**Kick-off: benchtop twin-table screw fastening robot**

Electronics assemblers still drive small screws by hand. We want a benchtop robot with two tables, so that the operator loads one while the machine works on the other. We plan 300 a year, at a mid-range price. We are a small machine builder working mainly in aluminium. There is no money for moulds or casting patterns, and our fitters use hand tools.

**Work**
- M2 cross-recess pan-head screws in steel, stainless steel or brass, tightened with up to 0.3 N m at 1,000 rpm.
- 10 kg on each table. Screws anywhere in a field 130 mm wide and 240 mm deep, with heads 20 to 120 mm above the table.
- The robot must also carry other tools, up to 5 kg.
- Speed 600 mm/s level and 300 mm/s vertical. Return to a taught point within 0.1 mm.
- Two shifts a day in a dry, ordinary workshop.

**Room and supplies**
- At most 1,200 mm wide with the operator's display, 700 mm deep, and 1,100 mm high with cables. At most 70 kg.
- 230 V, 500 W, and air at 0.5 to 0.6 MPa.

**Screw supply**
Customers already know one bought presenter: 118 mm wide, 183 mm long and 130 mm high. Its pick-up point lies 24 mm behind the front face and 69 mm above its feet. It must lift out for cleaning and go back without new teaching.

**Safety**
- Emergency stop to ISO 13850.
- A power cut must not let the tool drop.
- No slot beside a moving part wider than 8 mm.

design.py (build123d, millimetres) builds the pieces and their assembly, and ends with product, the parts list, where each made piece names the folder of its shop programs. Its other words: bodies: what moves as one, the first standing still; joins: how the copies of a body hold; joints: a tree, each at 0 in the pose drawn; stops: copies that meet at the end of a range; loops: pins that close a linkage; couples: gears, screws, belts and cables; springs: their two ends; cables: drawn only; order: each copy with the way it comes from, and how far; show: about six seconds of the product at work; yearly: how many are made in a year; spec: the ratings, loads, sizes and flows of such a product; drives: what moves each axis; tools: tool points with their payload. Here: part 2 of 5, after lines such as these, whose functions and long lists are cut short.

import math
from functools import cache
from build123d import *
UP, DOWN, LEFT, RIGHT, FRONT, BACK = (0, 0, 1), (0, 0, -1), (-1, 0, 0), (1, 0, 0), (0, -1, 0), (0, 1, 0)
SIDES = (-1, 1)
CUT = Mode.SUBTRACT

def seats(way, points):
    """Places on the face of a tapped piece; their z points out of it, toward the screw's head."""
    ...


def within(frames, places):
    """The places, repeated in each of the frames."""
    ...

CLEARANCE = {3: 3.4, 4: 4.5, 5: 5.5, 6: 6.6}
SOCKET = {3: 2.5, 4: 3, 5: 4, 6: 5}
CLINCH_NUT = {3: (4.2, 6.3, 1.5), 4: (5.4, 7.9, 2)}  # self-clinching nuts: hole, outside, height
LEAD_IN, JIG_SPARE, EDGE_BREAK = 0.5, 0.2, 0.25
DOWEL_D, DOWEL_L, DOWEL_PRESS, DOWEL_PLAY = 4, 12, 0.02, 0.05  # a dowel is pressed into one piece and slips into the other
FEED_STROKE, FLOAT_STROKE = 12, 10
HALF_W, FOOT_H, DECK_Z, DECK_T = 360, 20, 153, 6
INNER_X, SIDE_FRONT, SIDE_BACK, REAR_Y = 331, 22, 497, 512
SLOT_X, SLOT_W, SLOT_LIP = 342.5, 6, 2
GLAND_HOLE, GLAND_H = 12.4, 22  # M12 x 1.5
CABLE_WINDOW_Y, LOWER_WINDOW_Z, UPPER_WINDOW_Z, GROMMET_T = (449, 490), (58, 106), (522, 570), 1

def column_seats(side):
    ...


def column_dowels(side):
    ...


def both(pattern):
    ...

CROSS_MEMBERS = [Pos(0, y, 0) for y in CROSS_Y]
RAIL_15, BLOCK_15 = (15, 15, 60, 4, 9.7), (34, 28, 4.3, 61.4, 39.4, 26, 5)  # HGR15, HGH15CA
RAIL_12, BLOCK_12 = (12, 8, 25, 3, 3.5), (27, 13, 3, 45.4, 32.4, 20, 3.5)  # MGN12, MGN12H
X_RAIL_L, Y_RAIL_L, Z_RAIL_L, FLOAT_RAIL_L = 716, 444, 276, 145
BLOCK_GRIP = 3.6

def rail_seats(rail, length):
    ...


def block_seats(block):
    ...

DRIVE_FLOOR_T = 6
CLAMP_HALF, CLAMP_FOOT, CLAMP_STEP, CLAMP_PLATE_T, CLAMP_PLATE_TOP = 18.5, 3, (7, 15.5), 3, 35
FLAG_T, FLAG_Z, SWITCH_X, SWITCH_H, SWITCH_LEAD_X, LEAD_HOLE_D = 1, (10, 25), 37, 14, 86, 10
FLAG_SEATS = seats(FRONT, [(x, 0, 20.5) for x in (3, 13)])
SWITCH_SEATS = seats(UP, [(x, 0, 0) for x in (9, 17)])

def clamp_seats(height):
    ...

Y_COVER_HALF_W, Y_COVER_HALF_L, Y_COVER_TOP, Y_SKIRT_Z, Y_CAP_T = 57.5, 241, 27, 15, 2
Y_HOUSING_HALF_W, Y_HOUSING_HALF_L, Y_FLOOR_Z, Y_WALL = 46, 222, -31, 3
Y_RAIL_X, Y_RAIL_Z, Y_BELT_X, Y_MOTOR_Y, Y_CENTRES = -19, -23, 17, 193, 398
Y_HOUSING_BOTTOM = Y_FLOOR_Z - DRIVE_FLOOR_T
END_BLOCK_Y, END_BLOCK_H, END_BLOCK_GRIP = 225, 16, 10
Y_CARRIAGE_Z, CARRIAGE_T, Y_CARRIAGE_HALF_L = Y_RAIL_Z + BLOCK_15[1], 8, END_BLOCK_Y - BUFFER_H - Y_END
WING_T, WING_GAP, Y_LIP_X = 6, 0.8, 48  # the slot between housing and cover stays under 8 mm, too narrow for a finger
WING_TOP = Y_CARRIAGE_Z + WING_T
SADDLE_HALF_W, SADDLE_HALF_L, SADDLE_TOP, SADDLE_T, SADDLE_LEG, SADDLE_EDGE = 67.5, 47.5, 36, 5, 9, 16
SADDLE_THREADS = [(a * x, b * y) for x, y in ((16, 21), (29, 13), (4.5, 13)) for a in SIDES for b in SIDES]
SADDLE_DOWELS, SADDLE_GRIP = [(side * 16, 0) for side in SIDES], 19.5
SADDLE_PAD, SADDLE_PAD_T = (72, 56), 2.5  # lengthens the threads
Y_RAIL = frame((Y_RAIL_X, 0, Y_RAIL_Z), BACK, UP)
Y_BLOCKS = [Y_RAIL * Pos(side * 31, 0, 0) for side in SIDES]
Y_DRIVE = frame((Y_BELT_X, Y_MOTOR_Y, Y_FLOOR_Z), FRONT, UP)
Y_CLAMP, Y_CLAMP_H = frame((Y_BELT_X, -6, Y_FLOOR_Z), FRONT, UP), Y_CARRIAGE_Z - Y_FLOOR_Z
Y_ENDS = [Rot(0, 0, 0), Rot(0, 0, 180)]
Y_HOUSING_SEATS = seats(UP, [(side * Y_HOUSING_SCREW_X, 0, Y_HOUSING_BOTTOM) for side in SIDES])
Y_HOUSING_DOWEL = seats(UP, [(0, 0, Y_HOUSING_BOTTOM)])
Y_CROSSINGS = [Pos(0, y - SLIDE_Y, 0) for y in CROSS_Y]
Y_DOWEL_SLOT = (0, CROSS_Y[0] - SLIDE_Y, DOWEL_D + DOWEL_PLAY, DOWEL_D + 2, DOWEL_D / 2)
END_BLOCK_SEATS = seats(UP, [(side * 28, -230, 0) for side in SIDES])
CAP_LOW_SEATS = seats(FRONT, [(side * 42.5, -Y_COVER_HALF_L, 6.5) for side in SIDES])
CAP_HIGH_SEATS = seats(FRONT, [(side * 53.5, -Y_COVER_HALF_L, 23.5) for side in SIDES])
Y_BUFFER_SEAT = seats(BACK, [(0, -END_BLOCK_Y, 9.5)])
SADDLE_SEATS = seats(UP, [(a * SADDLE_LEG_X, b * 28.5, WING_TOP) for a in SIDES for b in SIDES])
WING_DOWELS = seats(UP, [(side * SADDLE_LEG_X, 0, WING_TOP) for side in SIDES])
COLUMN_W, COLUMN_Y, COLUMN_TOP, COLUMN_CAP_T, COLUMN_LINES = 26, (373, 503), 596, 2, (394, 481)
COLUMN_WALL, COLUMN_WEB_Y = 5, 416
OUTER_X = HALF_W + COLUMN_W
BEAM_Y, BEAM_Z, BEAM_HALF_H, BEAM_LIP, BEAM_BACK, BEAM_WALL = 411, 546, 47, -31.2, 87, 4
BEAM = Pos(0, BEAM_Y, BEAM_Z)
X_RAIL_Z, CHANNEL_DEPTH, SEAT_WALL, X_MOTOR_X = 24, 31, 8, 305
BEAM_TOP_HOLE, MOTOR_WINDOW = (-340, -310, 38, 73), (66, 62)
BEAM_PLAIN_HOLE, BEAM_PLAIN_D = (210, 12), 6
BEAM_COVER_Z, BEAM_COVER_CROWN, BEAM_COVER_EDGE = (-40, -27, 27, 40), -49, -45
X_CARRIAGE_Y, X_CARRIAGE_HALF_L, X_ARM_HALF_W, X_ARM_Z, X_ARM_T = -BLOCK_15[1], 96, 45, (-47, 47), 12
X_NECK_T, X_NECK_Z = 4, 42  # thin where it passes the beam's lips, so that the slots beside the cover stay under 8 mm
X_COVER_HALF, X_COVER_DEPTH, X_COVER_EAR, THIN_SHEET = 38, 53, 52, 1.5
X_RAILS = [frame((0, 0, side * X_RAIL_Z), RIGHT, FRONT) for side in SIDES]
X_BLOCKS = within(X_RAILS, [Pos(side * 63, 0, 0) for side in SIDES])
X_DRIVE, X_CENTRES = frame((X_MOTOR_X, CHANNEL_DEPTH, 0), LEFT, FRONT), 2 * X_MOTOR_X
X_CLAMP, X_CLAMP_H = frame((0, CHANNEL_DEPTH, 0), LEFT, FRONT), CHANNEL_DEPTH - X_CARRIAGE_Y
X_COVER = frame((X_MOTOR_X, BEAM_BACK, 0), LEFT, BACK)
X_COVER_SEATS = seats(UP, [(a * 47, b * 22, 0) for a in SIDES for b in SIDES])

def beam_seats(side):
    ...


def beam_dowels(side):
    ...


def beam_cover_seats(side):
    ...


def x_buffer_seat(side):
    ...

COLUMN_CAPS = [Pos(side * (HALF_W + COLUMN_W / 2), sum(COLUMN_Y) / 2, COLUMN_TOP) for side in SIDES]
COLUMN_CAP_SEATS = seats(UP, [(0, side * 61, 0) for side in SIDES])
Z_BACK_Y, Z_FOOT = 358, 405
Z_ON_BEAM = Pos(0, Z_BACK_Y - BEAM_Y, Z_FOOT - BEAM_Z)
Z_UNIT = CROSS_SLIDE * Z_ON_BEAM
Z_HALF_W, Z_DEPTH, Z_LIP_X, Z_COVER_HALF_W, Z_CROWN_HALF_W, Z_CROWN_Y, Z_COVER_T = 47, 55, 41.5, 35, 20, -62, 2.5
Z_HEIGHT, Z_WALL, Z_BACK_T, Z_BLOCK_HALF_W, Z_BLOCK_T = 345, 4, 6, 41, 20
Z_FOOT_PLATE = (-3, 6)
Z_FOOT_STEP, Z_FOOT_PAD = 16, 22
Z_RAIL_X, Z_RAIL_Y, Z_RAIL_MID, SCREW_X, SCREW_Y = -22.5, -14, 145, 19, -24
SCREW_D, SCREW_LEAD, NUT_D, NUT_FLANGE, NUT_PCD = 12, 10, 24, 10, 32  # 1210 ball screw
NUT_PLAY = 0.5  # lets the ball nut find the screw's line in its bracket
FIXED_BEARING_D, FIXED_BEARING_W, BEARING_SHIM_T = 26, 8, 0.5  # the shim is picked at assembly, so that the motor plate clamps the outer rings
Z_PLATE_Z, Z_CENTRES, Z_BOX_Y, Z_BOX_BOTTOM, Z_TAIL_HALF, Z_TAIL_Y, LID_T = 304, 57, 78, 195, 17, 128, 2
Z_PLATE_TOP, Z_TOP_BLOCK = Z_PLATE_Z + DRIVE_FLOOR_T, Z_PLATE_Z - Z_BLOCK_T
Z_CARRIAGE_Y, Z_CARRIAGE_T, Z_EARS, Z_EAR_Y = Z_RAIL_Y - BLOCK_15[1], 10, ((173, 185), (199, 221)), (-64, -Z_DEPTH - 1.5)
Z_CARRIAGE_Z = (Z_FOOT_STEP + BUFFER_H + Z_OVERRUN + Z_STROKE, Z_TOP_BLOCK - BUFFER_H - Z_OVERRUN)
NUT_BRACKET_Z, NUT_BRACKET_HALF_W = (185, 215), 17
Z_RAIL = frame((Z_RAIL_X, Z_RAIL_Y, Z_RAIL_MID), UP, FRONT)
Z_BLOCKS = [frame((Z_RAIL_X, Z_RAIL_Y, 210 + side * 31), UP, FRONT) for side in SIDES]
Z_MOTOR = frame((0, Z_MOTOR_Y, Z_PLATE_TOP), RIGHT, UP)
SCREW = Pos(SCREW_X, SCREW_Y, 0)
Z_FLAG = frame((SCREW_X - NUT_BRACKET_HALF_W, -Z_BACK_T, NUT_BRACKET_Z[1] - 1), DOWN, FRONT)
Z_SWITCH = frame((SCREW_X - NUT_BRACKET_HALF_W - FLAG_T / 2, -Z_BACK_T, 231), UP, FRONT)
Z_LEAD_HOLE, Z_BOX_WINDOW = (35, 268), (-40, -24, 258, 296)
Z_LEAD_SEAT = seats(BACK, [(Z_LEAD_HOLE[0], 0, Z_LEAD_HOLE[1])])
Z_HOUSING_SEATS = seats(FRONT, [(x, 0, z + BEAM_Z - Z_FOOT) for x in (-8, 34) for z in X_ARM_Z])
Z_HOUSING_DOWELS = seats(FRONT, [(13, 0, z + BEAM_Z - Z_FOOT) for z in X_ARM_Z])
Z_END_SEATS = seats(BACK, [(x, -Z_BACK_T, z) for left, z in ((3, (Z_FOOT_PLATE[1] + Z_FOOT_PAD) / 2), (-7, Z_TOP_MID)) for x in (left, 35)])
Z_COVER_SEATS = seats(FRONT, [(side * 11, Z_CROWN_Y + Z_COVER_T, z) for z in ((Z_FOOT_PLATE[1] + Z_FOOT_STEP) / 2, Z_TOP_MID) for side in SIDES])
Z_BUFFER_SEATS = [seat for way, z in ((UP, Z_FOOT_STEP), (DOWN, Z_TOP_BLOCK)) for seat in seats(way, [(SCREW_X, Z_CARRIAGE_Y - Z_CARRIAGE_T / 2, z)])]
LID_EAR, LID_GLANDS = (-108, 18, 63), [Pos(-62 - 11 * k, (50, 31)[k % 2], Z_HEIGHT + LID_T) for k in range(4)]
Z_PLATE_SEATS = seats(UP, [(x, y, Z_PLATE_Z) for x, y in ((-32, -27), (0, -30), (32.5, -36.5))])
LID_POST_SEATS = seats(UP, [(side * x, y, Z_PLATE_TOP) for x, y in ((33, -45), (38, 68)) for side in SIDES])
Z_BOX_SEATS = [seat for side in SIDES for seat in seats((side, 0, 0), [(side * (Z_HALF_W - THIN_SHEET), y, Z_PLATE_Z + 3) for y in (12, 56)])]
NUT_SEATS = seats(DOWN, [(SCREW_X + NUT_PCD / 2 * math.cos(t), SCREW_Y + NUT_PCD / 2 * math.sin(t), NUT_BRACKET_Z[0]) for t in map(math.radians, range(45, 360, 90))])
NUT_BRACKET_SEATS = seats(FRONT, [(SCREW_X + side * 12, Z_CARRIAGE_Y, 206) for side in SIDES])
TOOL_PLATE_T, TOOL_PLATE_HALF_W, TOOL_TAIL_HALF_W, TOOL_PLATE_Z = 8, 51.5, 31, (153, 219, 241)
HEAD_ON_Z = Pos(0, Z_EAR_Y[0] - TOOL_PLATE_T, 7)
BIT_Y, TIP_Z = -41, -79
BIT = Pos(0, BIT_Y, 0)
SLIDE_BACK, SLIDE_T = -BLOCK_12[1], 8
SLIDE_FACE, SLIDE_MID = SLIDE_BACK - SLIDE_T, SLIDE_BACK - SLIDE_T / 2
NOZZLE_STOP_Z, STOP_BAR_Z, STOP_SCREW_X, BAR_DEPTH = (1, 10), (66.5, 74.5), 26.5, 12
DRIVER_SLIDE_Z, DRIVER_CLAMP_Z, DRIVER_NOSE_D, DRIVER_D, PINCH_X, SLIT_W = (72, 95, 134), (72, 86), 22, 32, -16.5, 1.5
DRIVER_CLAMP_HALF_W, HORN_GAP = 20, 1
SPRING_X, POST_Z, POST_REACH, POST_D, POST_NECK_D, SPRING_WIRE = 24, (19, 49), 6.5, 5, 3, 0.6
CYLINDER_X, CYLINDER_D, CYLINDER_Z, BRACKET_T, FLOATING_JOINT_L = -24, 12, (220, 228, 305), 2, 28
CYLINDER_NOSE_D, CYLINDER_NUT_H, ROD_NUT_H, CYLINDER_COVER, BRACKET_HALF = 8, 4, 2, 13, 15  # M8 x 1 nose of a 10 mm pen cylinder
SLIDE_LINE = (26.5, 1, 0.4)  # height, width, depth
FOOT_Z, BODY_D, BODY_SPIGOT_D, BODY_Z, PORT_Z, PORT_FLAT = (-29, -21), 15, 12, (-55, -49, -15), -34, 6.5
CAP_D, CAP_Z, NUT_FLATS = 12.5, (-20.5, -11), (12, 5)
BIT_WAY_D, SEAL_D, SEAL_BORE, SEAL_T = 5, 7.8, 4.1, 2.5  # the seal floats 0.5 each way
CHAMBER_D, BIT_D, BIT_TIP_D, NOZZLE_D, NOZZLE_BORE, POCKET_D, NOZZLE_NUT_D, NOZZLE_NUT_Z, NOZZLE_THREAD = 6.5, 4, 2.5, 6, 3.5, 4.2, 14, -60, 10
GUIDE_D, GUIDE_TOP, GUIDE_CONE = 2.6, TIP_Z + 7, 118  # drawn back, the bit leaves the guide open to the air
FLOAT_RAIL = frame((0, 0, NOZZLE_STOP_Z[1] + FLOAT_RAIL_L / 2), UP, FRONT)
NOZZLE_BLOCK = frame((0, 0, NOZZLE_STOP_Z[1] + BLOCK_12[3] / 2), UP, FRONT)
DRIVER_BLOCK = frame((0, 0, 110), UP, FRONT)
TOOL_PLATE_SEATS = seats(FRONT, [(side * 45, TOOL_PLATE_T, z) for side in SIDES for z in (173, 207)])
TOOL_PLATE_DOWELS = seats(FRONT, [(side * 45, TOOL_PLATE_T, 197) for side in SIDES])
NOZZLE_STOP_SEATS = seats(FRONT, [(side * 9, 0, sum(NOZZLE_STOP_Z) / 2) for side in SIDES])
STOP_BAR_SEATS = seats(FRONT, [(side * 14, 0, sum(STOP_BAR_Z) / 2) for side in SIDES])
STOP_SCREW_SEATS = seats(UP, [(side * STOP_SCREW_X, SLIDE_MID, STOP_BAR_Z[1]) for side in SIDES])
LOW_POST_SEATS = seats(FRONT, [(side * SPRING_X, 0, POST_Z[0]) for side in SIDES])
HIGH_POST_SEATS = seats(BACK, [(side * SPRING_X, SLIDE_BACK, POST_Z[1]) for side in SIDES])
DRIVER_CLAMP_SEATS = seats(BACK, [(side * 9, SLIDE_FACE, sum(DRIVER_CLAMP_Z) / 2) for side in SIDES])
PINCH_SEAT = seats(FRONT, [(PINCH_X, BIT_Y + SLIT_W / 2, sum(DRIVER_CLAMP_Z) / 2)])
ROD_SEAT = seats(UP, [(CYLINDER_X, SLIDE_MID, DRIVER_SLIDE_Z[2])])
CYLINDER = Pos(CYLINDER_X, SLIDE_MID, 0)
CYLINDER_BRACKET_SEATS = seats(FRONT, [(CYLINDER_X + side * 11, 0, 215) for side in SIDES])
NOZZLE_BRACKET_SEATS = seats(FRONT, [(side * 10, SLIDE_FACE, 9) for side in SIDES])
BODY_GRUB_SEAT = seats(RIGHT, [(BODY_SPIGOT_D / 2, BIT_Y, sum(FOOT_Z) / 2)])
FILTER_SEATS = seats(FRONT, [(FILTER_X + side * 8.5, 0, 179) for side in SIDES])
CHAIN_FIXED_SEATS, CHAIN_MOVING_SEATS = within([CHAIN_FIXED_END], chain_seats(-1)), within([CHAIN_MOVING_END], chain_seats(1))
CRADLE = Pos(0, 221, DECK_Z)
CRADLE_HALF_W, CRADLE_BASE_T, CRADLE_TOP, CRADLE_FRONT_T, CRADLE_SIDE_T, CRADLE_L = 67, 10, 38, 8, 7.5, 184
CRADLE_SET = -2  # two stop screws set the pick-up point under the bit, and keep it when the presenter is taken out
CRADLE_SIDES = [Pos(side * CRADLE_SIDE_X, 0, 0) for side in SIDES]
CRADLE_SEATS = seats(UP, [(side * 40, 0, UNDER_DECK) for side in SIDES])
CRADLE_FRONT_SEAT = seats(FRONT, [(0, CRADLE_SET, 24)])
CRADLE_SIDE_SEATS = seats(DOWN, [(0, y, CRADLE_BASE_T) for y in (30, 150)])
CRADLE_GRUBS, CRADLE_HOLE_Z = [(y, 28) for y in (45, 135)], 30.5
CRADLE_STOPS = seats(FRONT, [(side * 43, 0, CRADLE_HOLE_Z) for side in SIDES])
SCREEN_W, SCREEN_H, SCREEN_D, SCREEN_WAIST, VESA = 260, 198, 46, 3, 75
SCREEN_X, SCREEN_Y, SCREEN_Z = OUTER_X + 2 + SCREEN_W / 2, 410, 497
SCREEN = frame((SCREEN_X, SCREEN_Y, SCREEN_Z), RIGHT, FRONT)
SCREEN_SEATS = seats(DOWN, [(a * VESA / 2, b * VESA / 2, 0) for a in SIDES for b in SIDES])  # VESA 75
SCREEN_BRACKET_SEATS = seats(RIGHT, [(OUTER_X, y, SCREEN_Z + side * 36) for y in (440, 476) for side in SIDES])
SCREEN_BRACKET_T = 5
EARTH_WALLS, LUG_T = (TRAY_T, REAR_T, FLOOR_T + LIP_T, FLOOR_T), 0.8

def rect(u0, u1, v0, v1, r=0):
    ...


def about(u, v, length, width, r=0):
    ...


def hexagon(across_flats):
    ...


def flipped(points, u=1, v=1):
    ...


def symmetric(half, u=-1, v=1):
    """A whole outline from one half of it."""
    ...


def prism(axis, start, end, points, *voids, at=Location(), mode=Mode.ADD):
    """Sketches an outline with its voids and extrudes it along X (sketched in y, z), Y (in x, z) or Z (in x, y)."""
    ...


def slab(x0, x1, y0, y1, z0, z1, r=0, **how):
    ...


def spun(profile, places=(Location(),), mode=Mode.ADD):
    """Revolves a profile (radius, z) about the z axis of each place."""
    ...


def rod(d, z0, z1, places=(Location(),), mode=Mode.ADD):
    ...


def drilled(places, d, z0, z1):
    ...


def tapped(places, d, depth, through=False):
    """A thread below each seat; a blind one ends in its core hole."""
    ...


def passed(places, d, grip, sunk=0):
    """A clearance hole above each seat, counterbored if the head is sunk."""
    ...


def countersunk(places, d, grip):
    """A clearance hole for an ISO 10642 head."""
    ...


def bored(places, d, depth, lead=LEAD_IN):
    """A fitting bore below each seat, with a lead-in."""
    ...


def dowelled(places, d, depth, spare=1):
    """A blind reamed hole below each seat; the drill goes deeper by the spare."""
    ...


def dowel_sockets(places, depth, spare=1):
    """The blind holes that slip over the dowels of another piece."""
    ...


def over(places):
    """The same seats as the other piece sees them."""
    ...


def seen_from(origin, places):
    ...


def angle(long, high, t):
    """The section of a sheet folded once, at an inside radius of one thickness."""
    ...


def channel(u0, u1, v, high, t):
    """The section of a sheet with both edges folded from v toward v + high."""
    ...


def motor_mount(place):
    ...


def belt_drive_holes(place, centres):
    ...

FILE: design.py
def make_home_flag():
    with BuildPart() as part:
        prism("Y", -FLAG_T, 0, rect(-CLAMP_HALF, CLAMP_HALF, *FLAG_Z, 1))
        passed(FLAG_SEATS, 3, FLAG_T)
    return part.part


# ---------------------------------------------------------------- Y slides

def y_housing_section():
    inner, edge, top = Y_HOUSING_HALF_W - Y_WALL, Y_RAIL_X - RAIL_15[0] / 2, Y_CARRIAGE_Z - WING_GAP
    return [[(-Y_HOUSING_HALF_W, top), (-Y_HOUSING_HALF_W, Y_HOUSING_BOTTOM, 4), (Y_HOUSING_HALF_W, Y_HOUSING_BOTTOM, 4), (Y_HOUSING_HALF_W, top), (inner, top), (inner, Y_FLOOR_Z),
             (edge + 15, Y_FLOOR_Z, 1), (edge + 15, Y_RAIL_Z), (edge, Y_RAIL_Z), (edge, Y_RAIL_Z + 2), (edge - 3, Y_RAIL_Z + 2), (edge - 3, Y_FLOOR_Z, 1), (-inner, Y_FLOOR_Z), (-inner, top)]]


def make_y_housing():
    """The rail lies against the shoulder of its rib; a dowel hole and a slot square it to the frame."""
    with BuildPart() as part:
        prism("Y", -Y_HOUSING_HALF_L, Y_HOUSING_HALF_L, *y_housing_section())
        tapped(within([Y_RAIL], rail_seats(RAIL_15, Y_RAIL_L)), 4, 8)
        passed(within(Y_CROSSINGS, Y_HOUSING_SEATS), 5, DRIVE_FLOOR_T)
        bored(over(within(Y_CROSSINGS[2:], Y_HOUSING_DOWEL)), DOWEL_D + DOWEL_PLAY, DRIVE_FLOOR_T)
        prism("Z", Y_HOUSING_BOTTOM, Y_FLOOR_Z, about(*Y_DOWEL_SLOT), mode=CUT)
        belt_drive_holes(Y_DRIVE, Y_CENTRES)
    return part.part


def y_cover_section():
    w, top, lip = Y_COVER_HALF_W, Y_COVER_TOP, WING_TOP + WING_GAP
    return [symmetric([(w, top, 1), (w, Y_SKIRT_Z), (w - 7, Y_SKIRT_Z, 1), (w - 7, lip, 0.5), (Y_LIP_X, lip), (Y_LIP_X, top - 2.5, 1)])]


def make_y_cover():
    with BuildPart() as part:
        prism("Y", -Y_COVER_HALF_L, Y_COVER_HALF_L, *y_cover_section())
        tapped(within(Y_ENDS, CAP_HIGH_SEATS), 3, 8)
    return part.part


def make_y_cap():
    with BuildPart() as part:
        prism("Y", -Y_COVER_HALF_L - Y_CAP_T, -Y_COVER_HALF_L, rect(-Y_COVER_HALF_W, Y_COVER_HALF_W, 0.3, Y_COVER_TOP, 1))
        passed(CAP_LOW_SEATS + CAP_HIGH_SEATS, 3, Y_CAP_T)
    return part.part


def make_y_end_block():
    """Holds a cap and a buffer."""
    with BuildPart() as part:
        slab(1 - Y_LIP_X, Y_LIP_X - 1, -Y_COVER_HALF_L, -END_BLOCK_Y, 0, END_BLOCK_H)
        passed(END_BLOCK_SEATS, 4, END_BLOCK_GRIP, END_BLOCK_H - END_BLOCK_GRIP)
        tapped(CAP_LOW_SEATS, 3, 8)
        tapped(Y_BUFFER_SEAT, 4, 9)
    return part.part


def make_y_carriage():
    """Its wings pass under the cover's skirts."""
    quarter = [(SADDLE_HALF_W, SADDLE_HALF_L), (40, SADDLE_HALF_L, 6), (40, Y_CARRIAGE_HALF_L, 3)]
    with BuildPart() as part:
        prism("Z", Y_CARRIAGE_Z, Y_CARRIAGE_Z + CARRIAGE_T, symmetric(symmetric(quarter), 1, -1))
        for side in SIDES:
            slab(side * Y_HOUSING_HALF_W, side * SADDLE_HALF_W, -SADDLE_HALF_L, SADDLE_HALF_L, WING_TOP, Y_CARRIAGE_Z + CARRIAGE_T, mode=CUT)
        passed(within(Y_BLOCKS, block_seats(BLOCK_15)) + within([Y_CLAMP], clamp_seats(Y_CLAMP_H)), 4, BLOCK_GRIP, CARRIAGE_T - BLOCK_GRIP)
        tapped(SADDLE_SEATS, 3, WING_T, through=True)
        bored(WING_DOWELS, DOWEL_D - DOWEL_PRESS, WING_T)
    return part.part


def make_saddle():
    """Wraps round the cover and takes the fixture on twelve M5 threads and two dowels."""
    foot, leg, edge, under = WING_TOP, SADDLE_HALF_W - SADDLE_LEG, SADDLE_HALF_W - SADDLE_EDGE, SADDLE_TOP - SADDLE_T
    with BuildPart() as part:
        prism("Y", -SADDLE_HALF_L, SADDLE_HALF_L, symmetric([(leg, under), (leg, foot), (SADDLE_HALF_W, foot), (SADDLE_HALF_W, SADDLE_TOP - 0.5), (edge, SADDLE_TOP - 0.5), (edge, SADDLE_TOP)]))
        prism("Z", under - SADDLE_PAD_T, under, about(0, 0, *SADDLE_PAD, 4))
        bored([Pos(x, y, SADDLE_TOP) for x, y in SADDLE_THREADS + SADDLE_DOWELS], 5, SADDLE_T + SADDLE_PAD_T, 1.25)
        passed(SADDLE_SEATS, 3, SADDLE_GRIP, SADDLE_TOP - foot - SADDLE_GRIP)
        dowel_sockets(WING_DOWELS, 7)
    return part.part


# ---------------------------------------------------------------- gantry

def column_section(side):
    lines = [p for y in COLUMN_LINES[::-1] for p in ((HALF_W, y + 1, 0.4), (HALF_W + 0.8, y + 1), (HALF_W + 0.8, y - 1), (HALF_W, y - 1, 0.4))]
    skin = [*rect(HALF_W, OUTER_X, *COLUMN_Y, 1), *lines]
    cells = [rect(HALF_W + COLUMN_WALL, OUTER_X - COLUMN_WALL, y0, y1, 1) for y0, y1 in ((COLUMN_Y[0] + 11, COLUMN_WEB_Y - 4), (COLUMN_WEB_Y + 4, COLUMN_Y[1] - 7))]
    return [flipped(points, side) for points in (skin, *cells)]


def make_column(side):
    """Cables climb its rear cell; the right one also carries the screen."""
    with BuildPart() as part:
        prism("Z", FOOT_H, COLUMN_TOP, *column_section(side))
        chamfer(part.faces().sort_by(Axis.Z)[0].inner_wires().edges(), EDGE_BREAK)  # the cells lie open to the hand at the foot
        for window in (LOWER_WINDOW_Z, UPPER_WINDOW_Z):
            prism("X", side * HALF_W, side * (HALF_W + COLUMN_WALL), rect(*CABLE_WINDOW_Y, *window, 6), mode=CUT)
        passed(column_seats(side) + within([BEAM], beam_seats(side)), 6, COLUMN_WALL, COLUMN_W - COLUMN_WALL)
        dowelled(over(column_dowels(side)), 5 + DOWEL_PLAY, 9)
        dowel_sockets(within([BEAM], beam_dowels(side)), 7)
        tapped(within([BEAM], beam_cover_seats(side)) + within([COLUMN_CAPS[side > 0]], COLUMN_CAP_SEATS), 3, 7)
        tapped(within([BEAM], x_buffer_seat(side)), 4, 9)
        if side > 0:
            tapped(SCREEN_BRACKET_SEATS, 4, COLUMN_WALL, through=True)
    return part.part


def make_left_column():
    return make_column(-1)


def make_right_column():
    return make_column(1)


def make_column_cap():
    with BuildPart() as part:
        prism("Z", 0, COLUMN_CAP_T, about(0, 0, COLUMN_W, COLUMN_Y[1] - COLUMN_Y[0], 1))
        passed(COLUMN_CAP_SEATS, 3, COLUMN_CAP_T)
    return part.part


def beam_section():
    top, room, inner, outer = BEAM_HALF_H, BEAM_HALF_H - BEAM_WALL, X_RAIL_Z - RAIL_15[0] / 2, X_RAIL_Z + RAIL_15[0] / 2
    web, back = CHANNEL_DEPTH + DRIVE_FLOOR_T, BEAM_BACK - BEAM_WALL
    ribs = [p for y in range(-14, 30, 10) for p in ((y, top), (y + 0.8, top - 0.8), (y + 1.6, top))]
    half = [(CHANNEL_DEPTH, inner, 1), (0, inner), (0, outer), (-2, outer), (-2, room, 1), (BEAM_LIP, room, 0.5), (BEAM_LIP, top, 1), *ribs, (BEAM_BACK, top, 2)]
    box = [(SEAT_WALL, inner + 3, 1), (CHANNEL_DEPTH, inner + 3, 1), (CHANNEL_DEPTH, 33, 1), (18, 33, 4), (18, room, 1), (SEAT_WALL, room, 1)]
    duct = symmetric([(web, room, 0.5), (74, room, 0.5), (74, 33, 4), (back, 33, 1)], 1, -1)
    return [symmetric(half, 1, -1), box, flipped(box, 1, -1), duct]


def make_beam():
    """Two rail seats with the belt's channel between them, and a duct behind for motor and cables."""
    x0, x1, y0, y1 = BEAM_TOP_HOLE
    with BuildPart() as part:
        prism("X", -HALF_W, HALF_W, *beam_section())
        tapped(within(X_RAILS, rail_seats(RAIL_15, X_RAIL_L)), 4, SEAT_WALL, through=True)
        belt_drive_holes(X_DRIVE, X_CENTRES)
        prism("Z", -BEAM_WALL, 0, about(0, 0, *MOTOR_WINDOW, 6), at=X_COVER, mode=CUT)
        tapped(within([X_COVER], X_COVER_SEATS), 3, BEAM_WALL, through=True)
        slab(x0, x1, y0, y1, BEAM_HALF_H - BEAM_WALL, BEAM_HALF_H, 5, mode=CUT)
        tapped(seen_from(BEAM, CHAIN_FIXED_SEATS), 4, BEAM_WALL, through=True)
        tapped(both(beam_seats), 6, 13)
        dowelled(both(beam_dowels), DOWEL_D - DOWEL_PRESS, 7, JIG_SPARE)
        drilled([Pos(*BEAM_PLAIN_HOLE, BEAM_HALF_H)], BEAM_PLAIN_D, -BEAM_WALL, 0)
    return part.part


def beam_cover_section():
    low, low_crease, high_crease, high = BEAM_COVER_Z
    back, inner = COLUMN_Y[0] - BEAM_Y, BEAM_COVER_CROWN + 2.5
    ribs = [p for seat in beam_cover_seats(1)[::-1] for z in [seat.position.Z] for p in ((inner, z + 3.5, 1), (back, z + 3.5), (back, z - 3.5), (inner, z - 3.5, 1))]
    return [[(back, low), (BEAM_COVER_EDGE, low, 1), (BEAM_COVER_CROWN + 0.6, low_crease), (BEAM_COVER_CROWN, low_crease + 0.4), (BEAM_COVER_CROWN, high_crease - 0.4),
             (BEAM_COVER_CROWN + 0.6, high_crease), (BEAM_COVER_EDGE, high, 1), (back, high), (back, high - 2.5), (BEAM_COVER_EDGE + 2, high - 2.5), (inner, high_crease - 1),
             *ribs, (inner, low_crease + 1), (BEAM_COVER_EDGE + 2, low + 2.5), (back, low + 2.5)]]


def make_beam_cover():
    with BuildPart() as part:
        prism("X", -OUTER_X, OUTER_X, *beam_cover_section())
        passed(both(beam_cover_seats), 3, COLUMN_Y[0] - BEAM_Y - BEAM_COVER_CROWN)
    return part.part


def make_x_motor_cover():
    t, w, deep = THIN_SHEET, X_COVER_HALF, X_COVER_DEPTH
    flat = w - 2 * t - 1
    with BuildPart() as part:
        prism("Y", -flat, flat, symmetric([(w, deep, 2 * t), (w, t, t), (X_COVER_EAR, t), (X_COVER_EAR, 0), (w - t, 0, 2 * t), (w - t, deep - t, t)]))
        prism("X", -flat, flat, channel(-w, w, deep, 0.5 - deep, t))
        passed(X_COVER_SEATS, 3, t)
    return part.part


def make_x_carriage():
    """Its two arms reach over and under the beam's cover to the Z housing; their necks are thinned from behind for the beam's lips."""
    face, low, high = X_CARRIAGE_Y - CARRIAGE_T, X_ARM_Z[0] - X_ARM_T / 2, X_ARM_Z[1] + X_ARM_T / 2
    with BuildPart() as part:
        prism("Y", face, X_CARRIAGE_Y, symmetric([(X_ARM_HALF_W, low), (X_ARM_HALF_W, -42.5, 6), (X_CARRIAGE_HALF_L, -42.5, 3), (X_CARRIAGE_HALF_L, 42.5, 3), (X_ARM_HALF_W, 42.5, 6), (X_ARM_HALF_W, high)]))
        for z in X_ARM_Z:
            prism("Y", Z_BACK_Y - BEAM_Y, face, about(0, z, 2 * X_ARM_HALF_W, X_ARM_T))
        for side in SIDES:
            slab(-X_CARRIAGE_HALF_L, X_CARRIAGE_HALF_L, face + X_NECK_T, X_CARRIAGE_Y, side * X_NECK_Z, side * high, mode=CUT)
        passed(within(X_BLOCKS, block_seats(BLOCK_15)) + within([X_CLAMP], clamp_seats(X_CLAMP_H)), 4, BLOCK_GRIP, CARRIAGE_T - BLOCK_GRIP)
        tapped(within([Z_ON_BEAM], Z_HOUSING_SEATS), 5, 12)
        dowelled(within([Z_ON_BEAM], Z_HOUSING_DOWELS), DOWEL_D - DOWEL_PRESS, 7)
    return part.part


def make_screen_bracket():
    with BuildPart() as part:
        prism("Z", SCREEN_Z - 50, SCREEN_Z + 50, angle(SCREEN_X + VESA / 2 + 12 - OUTER_X, 78, SCREEN_BRACKET_T), at=Pos(OUTER_X, SCREEN_Y, 0))
        passed(SCREEN_BRACKET_SEATS + within([SCREEN], SCREEN_SEATS), 4, SCREEN_BRACKET_T)
    return part.part


# ---------------------------------------------------------------- Z unit

def z_housing_section():
    inner, edge = Z_HALF_W - Z_WALL, Z_RAIL_X - RAIL_15[0] / 2
    lines = [p for y in (-14, -40) for p in ((Z_HALF_W, y), (Z_HALF_W - 0.8, y - 0.8), (Z_HALF_W, y - 1.6))]
    wall = [(Z_HALF_W, 0, 1), *lines, (Z_HALF_W, -Z_DEPTH, 2), (Z_LIP_X, -Z_DEPTH, 0.5), (Z_LIP_X, 4 - Z_DEPTH), (inner, 5.5 - Z_DEPTH), (inner, -Z_BACK_T, 1)]
    rib = [(edge + 15, -Z_BACK_T, 0.5), (edge + 15, Z_RAIL_Y), (edge, Z_RAIL_Y), (edge, Z_RAIL_Y - 2), (edge - 3, Z_RAIL_Y - 2), (edge - 3, -Z_BACK_T, 0.5)]
    return [[*wall, *rib, *flipped(wall, -1)[::-1]]]


Z_NOTCH = rect(-Z_BLOCK_HALF_W - 1, Z_BLOCK_HALF_W + 1, Z_PLATE_Z - 0.5, Z_HEIGHT + 10, 4)


def make_z_housing():
    with BuildPart() as part:
        prism("Z", Z_FOOT_PLATE[1], Z_HEIGHT, *z_housing_section())
        prism("Y", Z_RAIL_Y - 2, 0, Z_NOTCH, mode=CUT)
        tapped(within([Z_RAIL], rail_seats(RAIL_15, Z_RAIL_L)), 4, 8)
        countersunk(Z_HOUSING_SEATS, 5, Z_BACK_T)
        bored(over(Z_HOUSING_DOWELS), DOWEL_D + DOWEL_PLAY, Z_BACK_T)
        countersunk(Z_END_SEATS, 4, Z_BACK_T)
        tapped(within([Z_SWITCH], SWITCH_SEATS), 3, Z_BACK_T, through=True)
        drilled(Z_LEAD_SEAT, LEAD_HOLE_D, -Z_BACK_T, 0)
    return part.part


def z_cover_section():
    return [symmetric([(Z_CROWN_HALF_W, Z_CROWN_Y), (Z_COVER_HALF_W, Z_CROWN_Y + 3.5, 0.5), (Z_COVER_HALF_W, Z_CROWN_Y + 3.5 + Z_COVER_T, 0.5), (Z_CROWN_HALF_W, Z_CROWN_Y + Z_COVER_T)])]


def make_z_cover():
    with BuildPart() as part:
        prism("Z", Z_FOOT_PLATE[1], Z_HEIGHT, *z_cover_section())
        countersunk(Z_COVER_SEATS, 3, Z_COVER_T)
    return part.part


def z_block_outline(*left):
    """Fills the housing's front and right; left: the corners that lead round the rail."""
    w, nose = Z_BLOCK_HALF_W, Z_CROWN_Y + Z_COVER_T
    return [(-w, -52), (1 - Z_CROWN_HALF_W, nose), (Z_CROWN_HALF_W - 1, nose), (w, -52), (w, -Z_BACK_T), *left]


def z_front(back):
    return symmetric([(Z_CROWN_HALF_W, Z_CROWN_Y), (Z_COVER_HALF_W, Z_CROWN_Y + 3.5), (Z_LIP_X, -Z_DEPTH), (Z_HALF_W, -Z_DEPTH, 2), (Z_HALF_W, back, 2)])


def make_z_foot_block():
    """Closes the housing below, and holds the screw's floating bearing; it is cut away where the lower rail block comes down."""
    beside, before = Z_RAIL_X + BLOCK_15[0] / 2 + 2.5, Z_CARRIAGE_Y - 1.5
    with BuildPart() as part:
        prism("Z", *Z_FOOT_PLATE, z_front(0))
        prism("Z", Z_FOOT_PLATE[1], Z_FOOT_STEP, z_block_outline((beside, -Z_BACK_T), (beside, before, 3.5), (-Z_BLOCK_HALF_W, before)))
        slab(beside, Z_BLOCK_HALF_W, SCREW_Y - 15, -Z_BACK_T, Z_FOOT_STEP, Z_FOOT_PAD)
        bored([SCREW * Pos(0, 0, Z_FOOT_PAD)], 22, 11)  # 608
        tapped(Z_END_SEATS[:2], 4, 7.5)
        tapped(Z_COVER_SEATS[:2], 3, 7)
        tapped(Z_BUFFER_SEATS[:1], 4, 9)
    return part.part


def make_z_top_block():
    """Holds the screw's two fixed bearings, and is keyed over the rail's rib."""
    edge, key = Z_RAIL_X - RAIL_15[0] / 2, Z_RAIL_Y - 4.5
    with BuildPart() as part:
        prism("Z", Z_TOP_BLOCK, Z_PLATE_Z, z_block_outline((edge + 16, -Z_BACK_T), (edge + 16, key, 4), (edge - 4, key, 4), (edge - 4, -Z_BACK_T), (-Z_BLOCK_HALF_W, -Z_BACK_T)))
        bored([SCREW * Pos(0, 0, Z_PLATE_Z)], FIXED_BEARING_D, 2 * FIXED_BEARING_W + BEARING_SHIM_T)  # two 7000 back to back, on their shim
        drilled([SCREW], 22, Z_TOP_BLOCK, Z_PLATE_Z)
        tapped(Z_END_SEATS[2:], 4, 7.5)
        tapped(Z_COVER_SEATS[2:], 3, 7)
        tapped(Z_BUFFER_SEATS[1:], 4, 9)
        tapped(Z_PLATE_SEATS, 4, 8)
    return part.part

def make_z_motor_plate():
    """Shuts in the fixed bearings and carries the motor; its slots set the belt, and its tail takes the drag chain."""
    w, back = Z_HALF_W - THIN_SHEET, Z_BOX_Y - THIN_SHEET - 0.5
    with BuildPart() as part:
        prism("Z", Z_PLATE_Z, Z_PLATE_TOP, symmetric([(38, -53, 3), (38, 1, 4), (w, 1, 1), (w, back, 3), (Z_TAIL_HALF, back, 4), (Z_TAIL_HALF, Z_TAIL_Y, 4)]))
        motor_mount(Z_MOTOR)
        drilled([SCREW], 22, Z_PLATE_Z, Z_PLATE_TOP)
        for seat in Z_PLATE_SEATS:
            prism("Z", 0, DRIVE_FLOOR_T, about(0, 0, CLEARANCE[4], CLEARANCE[4] + 1.5, CLEARANCE[4] / 2), at=seat, mode=CUT)
        tapped(LID_POST_SEATS + seen_from(Z_UNIT, CHAIN_MOVING_SEATS), 4, DRIVE_FLOOR_T, through=True)
        tapped(Z_BOX_SEATS, 3, 7)
    return part.part


def make_z_motor_cover():
    with BuildPart() as part:
        prism("Z", Z_BOX_BOTTOM, Z_HEIGHT, channel(-Z_HALF_W, Z_HALF_W, Z_BOX_Y, 0.5 - Z_BOX_Y, THIN_SHEET))
        prism("Y", Z_BOX_Y - THIN_SHEET, Z_BOX_Y, about(0, Z_PLATE_Z + 3, 2 * Z_TAIL_HALF + 8, 9, 1), mode=CUT)
        prism("Y", Z_BOX_Y - THIN_SHEET, Z_BOX_Y, rect(*Z_BOX_WINDOW, 6), mode=CUT)
        passed(Z_BOX_SEATS, 3, THIN_SHEET)
    return part.part


def make_z_lid():
    """Glands in its ear hold the screwdriver's cable and the three tubes, which arch from there to the head."""
    tip, front, back = LID_EAR
    with BuildPart() as part:
        prism("Z", Z_HEIGHT, Z_HEIGHT + LID_T, z_front(Z_BOX_Y))
        slab(tip, 0, front, back, Z_HEIGHT, Z_HEIGHT + LID_T, 8)
        drilled(LID_GLANDS, GLAND_HOLE, -LID_T, 0)
        passed([seat * Pos(0, 0, Z_HEIGHT - Z_PLATE_TOP) for seat in LID_POST_SEATS], 4, LID_T)
    return part.part


def make_z_carriage():
    """Its ears come out through the slots beside the cover, with a gap for the key to a block screw."""
    face, w, root, tip, (front, back) = Z_CARRIAGE_Y - Z_CARRIAGE_T, Z_LIP_X - 1, Z_COVER_HALF_W + 1, TOOL_PLATE_HALF_W - 0.5, Z_EAR_Y
    with BuildPart() as part:
        slab(-w, w, face, Z_CARRIAGE_Y, *Z_CARRIAGE_Z)
        for side in SIDES:
            for ear in Z_EARS:
                prism("Z", *ear, flipped([(root, face), (w, face), (w, back), (tip, back), (tip, front), (root, front)], side))
        passed(within(Z_BLOCKS, block_seats(BLOCK_15)) + NUT_BRACKET_SEATS, 4, BLOCK_GRIP, Z_CARRIAGE_T - BLOCK_GRIP)
        tapped(within([HEAD_ON_Z], TOOL_PLATE_SEATS), 5, back - front, through=True)
        bored(within([HEAD_ON_Z], TOOL_PLATE_DOWELS), DOWEL_D - DOWEL_PRESS, back - front)
    return part.part


def make_nut_bracket():
    """The ball nut centres itself on the screw before its flange is tightened."""
    with BuildPart() as part:
        slab(SCREW_X - NUT_BRACKET_HALF_W, SCREW_X + NUT_BRACKET_HALF_W, Z_CARRIAGE_Y, -Z_BACK_T - 2, *NUT_BRACKET_Z)
        bored(over([SCREW * Pos(0, 0, NUT_BRACKET_Z[0])]), NUT_D + NUT_PLAY, NUT_BRACKET_Z[1] - NUT_BRACKET_Z[0])
        tapped(NUT_SEATS + NUT_BRACKET_SEATS, 4, 7.5)
        tapped(within([Z_FLAG], FLAG_SEATS), 3, 6.5, through=True)
    return part.part


# ---------------------------------------------------------------- head

def make_tool_plate():
    w, tail, (shoulder, right_top, left_top) = TOOL_PLATE_HALF_W, TOOL_TAIL_HALF_W, TOOL_PLATE_Z
    with BuildPart() as part:
        prism("Y", 0, TOOL_PLATE_T, [(-tail, 0, 3), (tail, 0, 3), (tail, shoulder, 4), (w, shoulder, 4), (w, right_top, 4), (-10, right_top, 4), (-10, left_top, 4),
                                     (-w, left_top, 4), (-w, shoulder, 4), (-tail, shoulder, 4)])
        passed(TOOL_PLATE_SEATS, 5, 3, TOOL_PLATE_T - 3)
        dowel_sockets(TOOL_PLATE_DOWELS, 5)
        tapped(within([FLOAT_RAIL], rail_seats(RAIL_12, FLOAT_RAIL_L)) + NOZZLE_STOP_SEATS + STOP_BAR_SEATS + LOW_POST_SEATS + CYLINDER_BRACKET_SEATS + FILTER_SEATS, 3, TOOL_PLATE_T, through=True)
    return part.part


def make_nozzle_stop():
    """The springs hold the nozzle's block down on it."""
    with BuildPart() as part:
        slab(-14, 14, -BAR_DEPTH, 0, *NOZZLE_STOP_Z)
        passed(NOZZLE_STOP_SEATS, 3, 7, BAR_DEPTH - 7)
    return part.part


def make_stop_bar():
    """Bridges the rail; it ends the nozzle's float below, and its screws end the driver's feed above."""
    w, lug = TOOL_TAIL_HALF_W, STOP_SCREW_X - 4.5
    with BuildPart() as part:
        prism("Z", *STOP_BAR_Z, symmetric([(8, -9.5, 2), (8, 0), (w, 0), (w, SLIDE_FACE - 2, 1), (lug, SLIDE_FACE - 2, 1), (lug, -BAR_DEPTH, 2)]))
        passed(STOP_BAR_SEATS, 3, 7, BAR_DEPTH - 7)
        tapped(STOP_SCREW_SEATS, 4, STOP_BAR_Z[1] - STOP_BAR_Z[0], through=True)
    return part.part


def make_driver_slide():
    low, shoulder, top = DRIVER_SLIDE_Z
    with BuildPart() as part:
        prism("Y", SLIDE_FACE, SLIDE_BACK, symmetric([(17, low, 2), (17, shoulder, 4), (30, shoulder, 1), (30, top, 2)]))
        passed(within([DRIVER_BLOCK], block_seats(BLOCK_12)), 3, 5, SLIDE_T - 5)
        countersunk(DRIVER_CLAMP_SEATS, 4, SLIDE_T)
        tapped(ROD_SEAT, 4, 9)
    return part.part


def make_driver_clamp():
    """Slit at the left; a screw across the slit draws it shut on the driver's nose."""
    step = BIT_Y - 7
    with BuildPart() as part:
        prism("Z", *DRIVER_CLAMP_Z, symmetric([(DRIVER_CLAMP_HALF_W, SLIDE_FACE), (DRIVER_CLAMP_HALF_W, step, 1), (11.5, step, 2), (11.5, BIT_Y - 15, 2)]))
        bored([BIT * Pos(0, 0, DRIVER_CLAMP_Z[1])], DRIVER_NOSE_D, DRIVER_CLAMP_Z[1] - DRIVER_CLAMP_Z[0])
        slab(-DRIVER_CLAMP_HALF_W, 0, BIT_Y - SLIT_W / 2, BIT_Y + SLIT_W / 2, *DRIVER_CLAMP_Z, mode=CUT)
        passed(PINCH_SEAT, 3, BIT_Y + SLIT_W / 2 - step)
        tapped(PINCH_SEAT, 3, 9.5)
        tapped(DRIVER_CLAMP_SEATS, 4, 9.2)
    return part.part


def make_cylinder_bracket():
    with BuildPart() as part:
        prism("X", CYLINDER_X - BRACKET_HALF, CYLINDER_X + BRACKET_HALF, flipped(angle(26, 19, BRACKET_T), -1, -1), at=Pos(0, 0, CYLINDER_Z[1]))
        drilled([CYLINDER], CYLINDER_NOSE_D + 0.3, CYLINDER_Z[1] - BRACKET_T, CYLINDER_Z[1])
        passed(CYLINDER_BRACKET_SEATS, 3, BRACKET_T)
    return part.part


def make_nozzle_slide():
    """Its horns take the upper spring posts and meet the stop bar; the driver's clamp comes down between them."""
    horn, inside, (line_z, line_w, line_depth) = STOP_BAR_Z[0] - FLOAT_STROKE, DRIVER_CLAMP_HALF_W + HORN_GAP, SLIDE_LINE
    with BuildPart() as part:
        prism("Y", SLIDE_FACE, SLIDE_BACK, symmetric([(20, 4, 3), (20, 44, 2), (28, 44, 2), (28, horn, 1), (inside, horn, 1), (inside, 48, 2)]))
        prism("Y", SLIDE_FACE, SLIDE_FACE + line_depth, about(0, line_z, 2 * TOOL_TAIL_HALF_W, line_w), mode=CUT)
        passed(within([NOZZLE_BLOCK], block_seats(BLOCK_12)), 3, 5, SLIDE_T - 5)
        tapped(HIGH_POST_SEATS + NOZZLE_BRACKET_SEATS, 3, SLIDE_T, through=True)
    return part.part


def post_profile():
    r, neck = POST_D / 2, POST_NECK_D / 2
    return [(1.1, -6), (1.5, -5.6), (1.5, -1.5), (1.1, -1.5), (1.1, 0), (r, 0), (r, POST_REACH - 0.75), (neck, POST_REACH - 0.75), (neck, POST_REACH + 0.75),
            (r, POST_REACH + 0.75), (r, POST_REACH + 2.7), (r - 0.3, POST_REACH + 3)]


def make_spring_post():
    """M3 stud, a neck for the spring's eye, and a driver slot."""
    profile = post_profile()
    with BuildPart() as part:
        spun([(0, profile[0][1]), *profile, (0, profile[-1][1])])
        slab(-POST_D, POST_D, -0.5, 0.5, profile[-1][1] - 1, profile[-1][1], mode=CUT)
    return part.part


def make_nozzle_bracket():
    leg = SLIDE_FACE - 6
    with BuildPart() as part:
        slab(-15, 15, leg, SLIDE_FACE, FOOT_Z[0], 13.5)
        prism("Z", *FOOT_Z, symmetric([(15, leg), (12.5, leg - 4, 7), (12.5, BIT_Y - 11, 4)]))
        bored(over([BIT * Pos(0, 0, FOOT_Z[0])]), BODY_SPIGOT_D, FOOT_Z[1] - FOOT_Z[0])
        passed(NOZZLE_BRACKET_SEATS, 3, 6)
        drilled(BODY_GRUB_SEAT, 4, -1, 6.5)  # M4
    return part.part


def body_profile():
    low, shoulder, top = BODY_Z
    thread, r, spigot = NOZZLE_THREAD / 2, BODY_D / 2, BODY_SPIGOT_D / 2 - 0.01
    return [(thread - 0.7, low), (thread, low + 0.7), (thread, shoulder - 1.5), (thread - 0.7, shoulder - 1.5), (thread - 0.7, shoulder), (r - 0.4, shoulder), (r, shoulder + 0.4),
            (r, FOOT_Z[0]), (spigot, FOOT_Z[0]), (spigot, CAP_Z[0] - 0.4), (spigot - 0.4, CAP_Z[0]),
            (thread - 0.7, CAP_Z[0]), (thread - 0.7, CAP_Z[0] + 1.5), (thread, CAP_Z[0] + 1.5), (thread, top - 0.7), (thread - 0.7, top)]


def make_vacuum_body():
    """The bit runs clear through it; the seal lies on its top face, and two M5 ports open into the chamber."""
    way, roof = BIT_WAY_D / 2, FOOT_Z[0] - 1
    with BuildPart() as part:
        spun([(CHAMBER_D / 2, BODY_Z[0]), *body_profile(), (way, BODY_Z[2]), (way, roof + 0.45), (CHAMBER_D / 2, roof)])
        for side in SIDES:
            slab(side * PORT_FLAT, side * BODY_D, -BODY_D, BODY_D, PORT_Z - 5, FOOT_Z[0], mode=CUT)
        drilled(seats(RIGHT, [(0, 0, PORT_Z)]), 5, -PORT_FLAT, PORT_FLAT)
    return part.part


def make_bit_seal():
    """A bush that finds the bit's line by itself; the vacuum draws it down on the body, and the ejector makes up the small leak along the bit."""
    with BuildPart() as part:
        spun(rect(SEAL_BORE / 2, SEAL_D / 2, BODY_Z[2], BODY_Z[2] + SEAL_T))
    return part.part


SEAL_ROOF = BODY_Z[2] + SEAL_T + 0.1


def cap_profile():
    r, (low, top) = CAP_D / 2, CAP_Z
    return [(r - 0.3, low), (r, low + 0.3), (r, top - 0.5), (r - 0.5, top)]


def make_seal_cap():
    """M10 x 1; seats on the body's shoulder and leaves the seal free to float."""
    thread, way, (low, top) = NOZZLE_THREAD / 2, BIT_WAY_D / 2, CAP_Z
    with BuildPart() as part:
        spun([(thread, low), *cap_profile(), (way, top), (way, SEAL_ROOF), (thread - 0.5, SEAL_ROOF), (thread - 0.5, SEAL_ROOF - 1.5), (thread, SEAL_ROOF - 1.5)])
    return part.part


def nozzle_profile():
    r, seat, spigot = NOZZLE_D / 2, BODY_Z[0], CHAMBER_D / 2 - 0.02
    return [(r - 0.4, TIP_Z), (r, TIP_Z + 1), (r, seat - 2), (4.2, seat - 2), (4.2, seat), (spigot, seat), (spigot, seat + 2.6), (spigot - 0.4, seat + 3)]


def make_nozzle():
    """Its pocket takes an M2 pan head, and the guide behind it leads the bit into the head's recess."""
    guide, bore = GUIDE_D / 2, NOZZLE_BORE / 2
    cone = (bore - guide) / math.tan(math.radians(GUIDE_CONE / 2))
    with BuildPart() as part:
        spun([(guide, TIP_Z + 1.5), (POCKET_D / 2, TIP_Z + 1.5), (POCKET_D / 2, TIP_Z), *nozzle_profile(), (bore, BODY_Z[0] + 3), (bore, GUIDE_TOP), (guide, GUIDE_TOP - cone)])
    return part.part


def nozzle_nut_profile():
    r, top = NOZZLE_NUT_D / 2, BODY_Z[1] - 0.4
    return [(r - 1, NOZZLE_NUT_Z), (r, NOZZLE_NUT_Z + 1), (r, top - 0.3), (r - 0.3, top)]


def make_nozzle_nut():
    """M10 x 1; draws the nozzle's flange against the vacuum body."""
    floor, top, thread, hole = BODY_Z[0] - 2, BODY_Z[1] - 0.4, NOZZLE_THREAD / 2, NOZZLE_D / 2 + 0.1
    with BuildPart() as part:
        spun([(hole, NOZZLE_NUT_Z), *nozzle_nut_profile(), (thread, top), (thread, floor + 1.5), (thread - 0.5, floor + 1.5), (thread - 0.5, floor), (hole, floor)])
        for side in SIDES:  # spanner flats
            slab(-NOZZLE_NUT_D, NOZZLE_NUT_D, side * NUT_FLATS[0] / 2, side * NOZZLE_NUT_D, NOZZLE_NUT_Z, NOZZLE_NUT_Z + NUT_FLATS[1], mode=CUT)
    return part.part


# ---------------------------------------------------------------- presenter cradle

def make_cradle_base():
    with BuildPart() as part:
        slab(-CRADLE_HALF_W, CRADLE_HALF_W, CRADLE_SET - CRADLE_FRONT_T, CRADLE_L, 0, CRADLE_BASE_T)
        passed([seat * Pos(0, 0, DECK_T) for seat in seen_from(CRADLE, within(CROSS_MEMBERS[1:], CRADLE_SEATS))], 5, 4.5, CRADLE_BASE_T - 4.5)
        countersunk(within(CRADLE_SIDES, CRADLE_SIDE_SEATS), 3, CRADLE_BASE_T)
    return part.part


def make_cradle_side():
    half = CRADLE_SIDE_T / 2
    with BuildPart() as part:
        slab(-half, half, CRADLE_SET, CRADLE_L, CRADLE_BASE_T, CRADLE_TOP)
        tapped(CRADLE_FRONT_SEAT, 4, 9.5)
        tapped(CRADLE_SIDE_SEATS, 3, 7)
        tapped(seats(RIGHT, [(half, y, z) for y, z in CRADLE_GRUBS]), 4, CRADLE_SIDE_T, through=True)
    return part.part


def make_cradle_front():
    """Its large holes let a key reach the presenter's adjusters; the small ones take the stop screws."""
    with BuildPart() as part:
        slab(-CRADLE_HALF_W, CRADLE_HALF_W, CRADLE_SET - CRADLE_FRONT_T, CRADLE_SET, CRADLE_BASE_T, CRADLE_TOP)
        passed(within(CRADLE_SIDES, CRADLE_FRONT_SEAT), 4, CRADLE_FRONT_T)
        drilled(seats(FRONT, [(side * 14, CRADLE_SET, CRADLE_HOLE_Z) for side in SIDES]), 11, 0, CRADLE_FRONT_T)
        tapped(within([Pos(0, CRADLE_SET - CRADLE_FRONT_T, 0)], CRADLE_STOPS), 4, CRADLE_FRONT_T, through=True)
    return part.part


# ---------------------------------------------------------------- standard parts

@cache
def make_screw(standard):
    kind, size = standard.split()
    d, length = (int(n) for n in size[1:].split("x"))
    r, tip = d / 2, min(0.12 * d, 0.6)
    shank, socket, top = [(0, -length), (r - tip, -length), (r, tip - length)], 0.65 * d, 0
    if kind == "ISO4762":
        w, top, socket = {3: 2.75, 4: 3.5, 5: 4.25, 6: 5}[d], d, SOCKET[d]
        head = [(r, 0), (w, 0), (w, 0.9 * d), (w - 0.09 * d, d)]
    elif kind == "ISO7380":
        top = 0.55 * d
        head = [(r, 0), (0.95 * d, 0), (0.95 * d, 0.08 * d), (0.7 * d, 0.42 * d, 0.7 * d), (0.4 * d, top)]
    elif kind == "ISO7045":
        top = 2.4
        head = [(r, 0), (2.8, 0), (2.8, 1.1), (2, 2.4, 1.5)]
    elif kind == "ISO10642":
        head = [(r, -0.62 * d), (1.12 * d, 0)]
    else:
        head, socket = [(r, 0)], r
    with BuildPart() as part:
        spun([*shank, *head, (0, top)])
        if kind == "ISO7045":
            for turn in (0, 90):
                prism("Y", -0.35, 0.35, [(-1.5, top), (0, top - 1.8), (1.5, top)], at=Rot(0, 0, turn), mode=CUT)
        else:
            prism("Z", top - 0.45 * d, top, hexagon(socket), mode=CUT)
    return part.part


def make_nut(d, across_flats, height):
    r = across_flats / 2
    with BuildPart() as part:
        prism("Z", 0, height, hexagon(across_flats))
        spun([(d / 2, 0), (r, 0), (1.2 * r, 0.12 * r), (1.2 * r, height - 0.12 * r), (r, height), (d / 2, height)], mode=Mode.INTERSECT)
    return part.part


def make_lock_nut():
    """M4, with a nylon insert in its collar."""
    with BuildPart() as part:
        prism("Z", 0, 3.2, hexagon(7))
        spun([(0, 3.2), (3.3, 3.2), (3.3, 4.5), (2.8, 5), (0, 5)])
        drilled([Location()], 4, 0, 5)
    return part.part


def make_ring(bore, outside, height):
    with BuildPart() as part:
        spun(rect(bore / 2, outside / 2, 0, height))
    return part.part


def make_dowel(d, length):
    with BuildPart() as part:
        spun([(0, 0), (0.4 * d, 0), (d / 2, d / 10), (d / 2, length - d / 10), (0.4 * d, length), (0, length)])
    return part.part


def make_outer_ring(inner_ring, outside, width):
    """With its balls and shields."""
    inside, shield = inner_ring / 2 + 0.03, 0.41 * outside
    with BuildPart() as part:
        spun([(inside, 0.3), (shield, 0.3), (shield, 0), (outside / 2, 0), (outside / 2, width), (shield, width), (shield, width - 0.3), (inside, width - 0.3)])
    return part.part


def make_e_clip(groove, outside, thickness):
    with BuildPart() as part:
        spun(rect(groove / 2, outside / 2, 0, thickness))
        prism("Z", 0, thickness, [(0, -0.42 * groove), (0.4 * groove, -0.42 * groove), (outside, -0.7 * groove), (outside, 0.7 * groove), (0.4 * groove, 0.42 * groove), (0, 0.42 * groove)], mode=CUT)
    return part.part


def make_gland():
    with BuildPart() as part:
        spun([(3.25, -8), (6, -8), (6, 5.5), (8.35, 5.5), (8.35, 17, 3), (6, GLAND_H), (3.25, GLAND_H)])
        prism("Z", 0, 3.5, hexagon(15), about(0, 0, 10, 10, 5))
    return part.part


def make_rubber_stud(d, height, thread, length):
    """A foot or a buffer: rubber on a steel stud."""
    with BuildPart() as part:
        spun([(0, -length), (thread / 2, -length), (thread / 2, 0), (d / 2, 0), (0.45 * d, height, d / 10), (0, height)])
    return part.part


def make_clinch_nut(d):
    hole, outside, height = CLINCH_NUT[d]
    with BuildPart() as part:
        spun([(d / 2, -0.9), (hole / 2, -0.9), (hole / 2, 0), (outside / 2, 0), (outside / 2, height), (d / 2, height)])
    return part.part


def make_window_grommet(length, width, radius, wall):
    """Lines a window of this size, with a lip on each face of the wall."""
    with BuildPart() as part:
        prism("Z", -wall - GROMMET_T, GROMMET_T, *(about(0, 0, length + 2 * lip, width + 2 * lip, radius + lip) for lip in (GROMMET_T, -GROMMET_T)))
        prism("Z", -wall, 0, about(0, 0, 2 * length, 2 * width), about(0, 0, length, width, radius), mode=CUT)
    return part.part


def make_lead_bush():
    r, wall = LEAD_HOLE_D / 2, -DRIVE_FLOOR_T
    with BuildPart() as part:
        spun([(r - 0.8, 0.6), (r + 1, 0.6), (r + 1, 0), (r, 0), (r, wall), (r + 0.8, wall), (r, wall - 0.8), (r - 0.8, wall - 0.8)])
    return part.part


def make_slot_strip():
    """Closes a side member's T-slot; two barbed legs catch under the slot's lips."""
    w, barb = SLOT_W / 2, -SLOT_LIP
    with BuildPart() as part:
        prism("Y", SIDE_FRONT + 0.5, SIDE_BACK - 0.5, symmetric([(w, 0), (w, barb), (w + 0.4, barb), (w - 0.3, barb - 2.5), (w - 0.8, barb - 2.5), (w - 0.8, -1)]))
    return part.part


def make_earth_lug():
    with BuildPart() as part:
        prism("Z", 0, LUG_T, rect(-4, 16, -4, 4, 3.9), about(0, 0, 4.3, 4.3, 2.15))
        slab(7, 16, -2.2, 2.2, LUG_T, 4.4, 0.5)
    return part.part


def make_lid_post():
    height = Z_HEIGHT - Z_PLATE_TOP
    with BuildPart() as part:
        prism("Z", 0, height, hexagon(7))
        rod(4, -6, 0)
        drilled([Pos(0, 0, height)], 4, -8, 0)
    return part.part


# ---------------------------------------------------------------- guides and drives, bought

def rail_section(rail, play=0.0):
    w, h = rail[0] / 2 + play, rail[1]
    return symmetric([(w, 0), (w, 0.3 * h), (w - 0.12 * h, 0.42 * h), (w - 0.12 * h, 0.62 * h), (w, 0.74 * h), (w, 0.92 * h + play), (w - 0.08 * h, h + play)])


def make_rail(rail, length):
    with BuildPart() as part:
        prism("X", -length / 2, length / 2, rail_section(rail))
        passed(rail_seats(rail, length), rail[3], rail[4], rail[1] - rail[4])
    return part.part


def make_rail_block(rail, block):
    width, height, gap, length, steel, _, depth = block
    with BuildPart() as part:
        prism("X", -steel / 2, steel / 2, rect(-width / 2, width / 2, gap, height))
        prism("X", -length / 2, length / 2, rect(0.4 - width / 2, width / 2 - 0.4, gap + 0.2, height - 0.6, 1))
        prism("X", -length / 2, length / 2, rail_section(rail, 0.03), mode=CUT)
        drilled(block_seats(block), rail[3], -depth, 0)
    return part.part
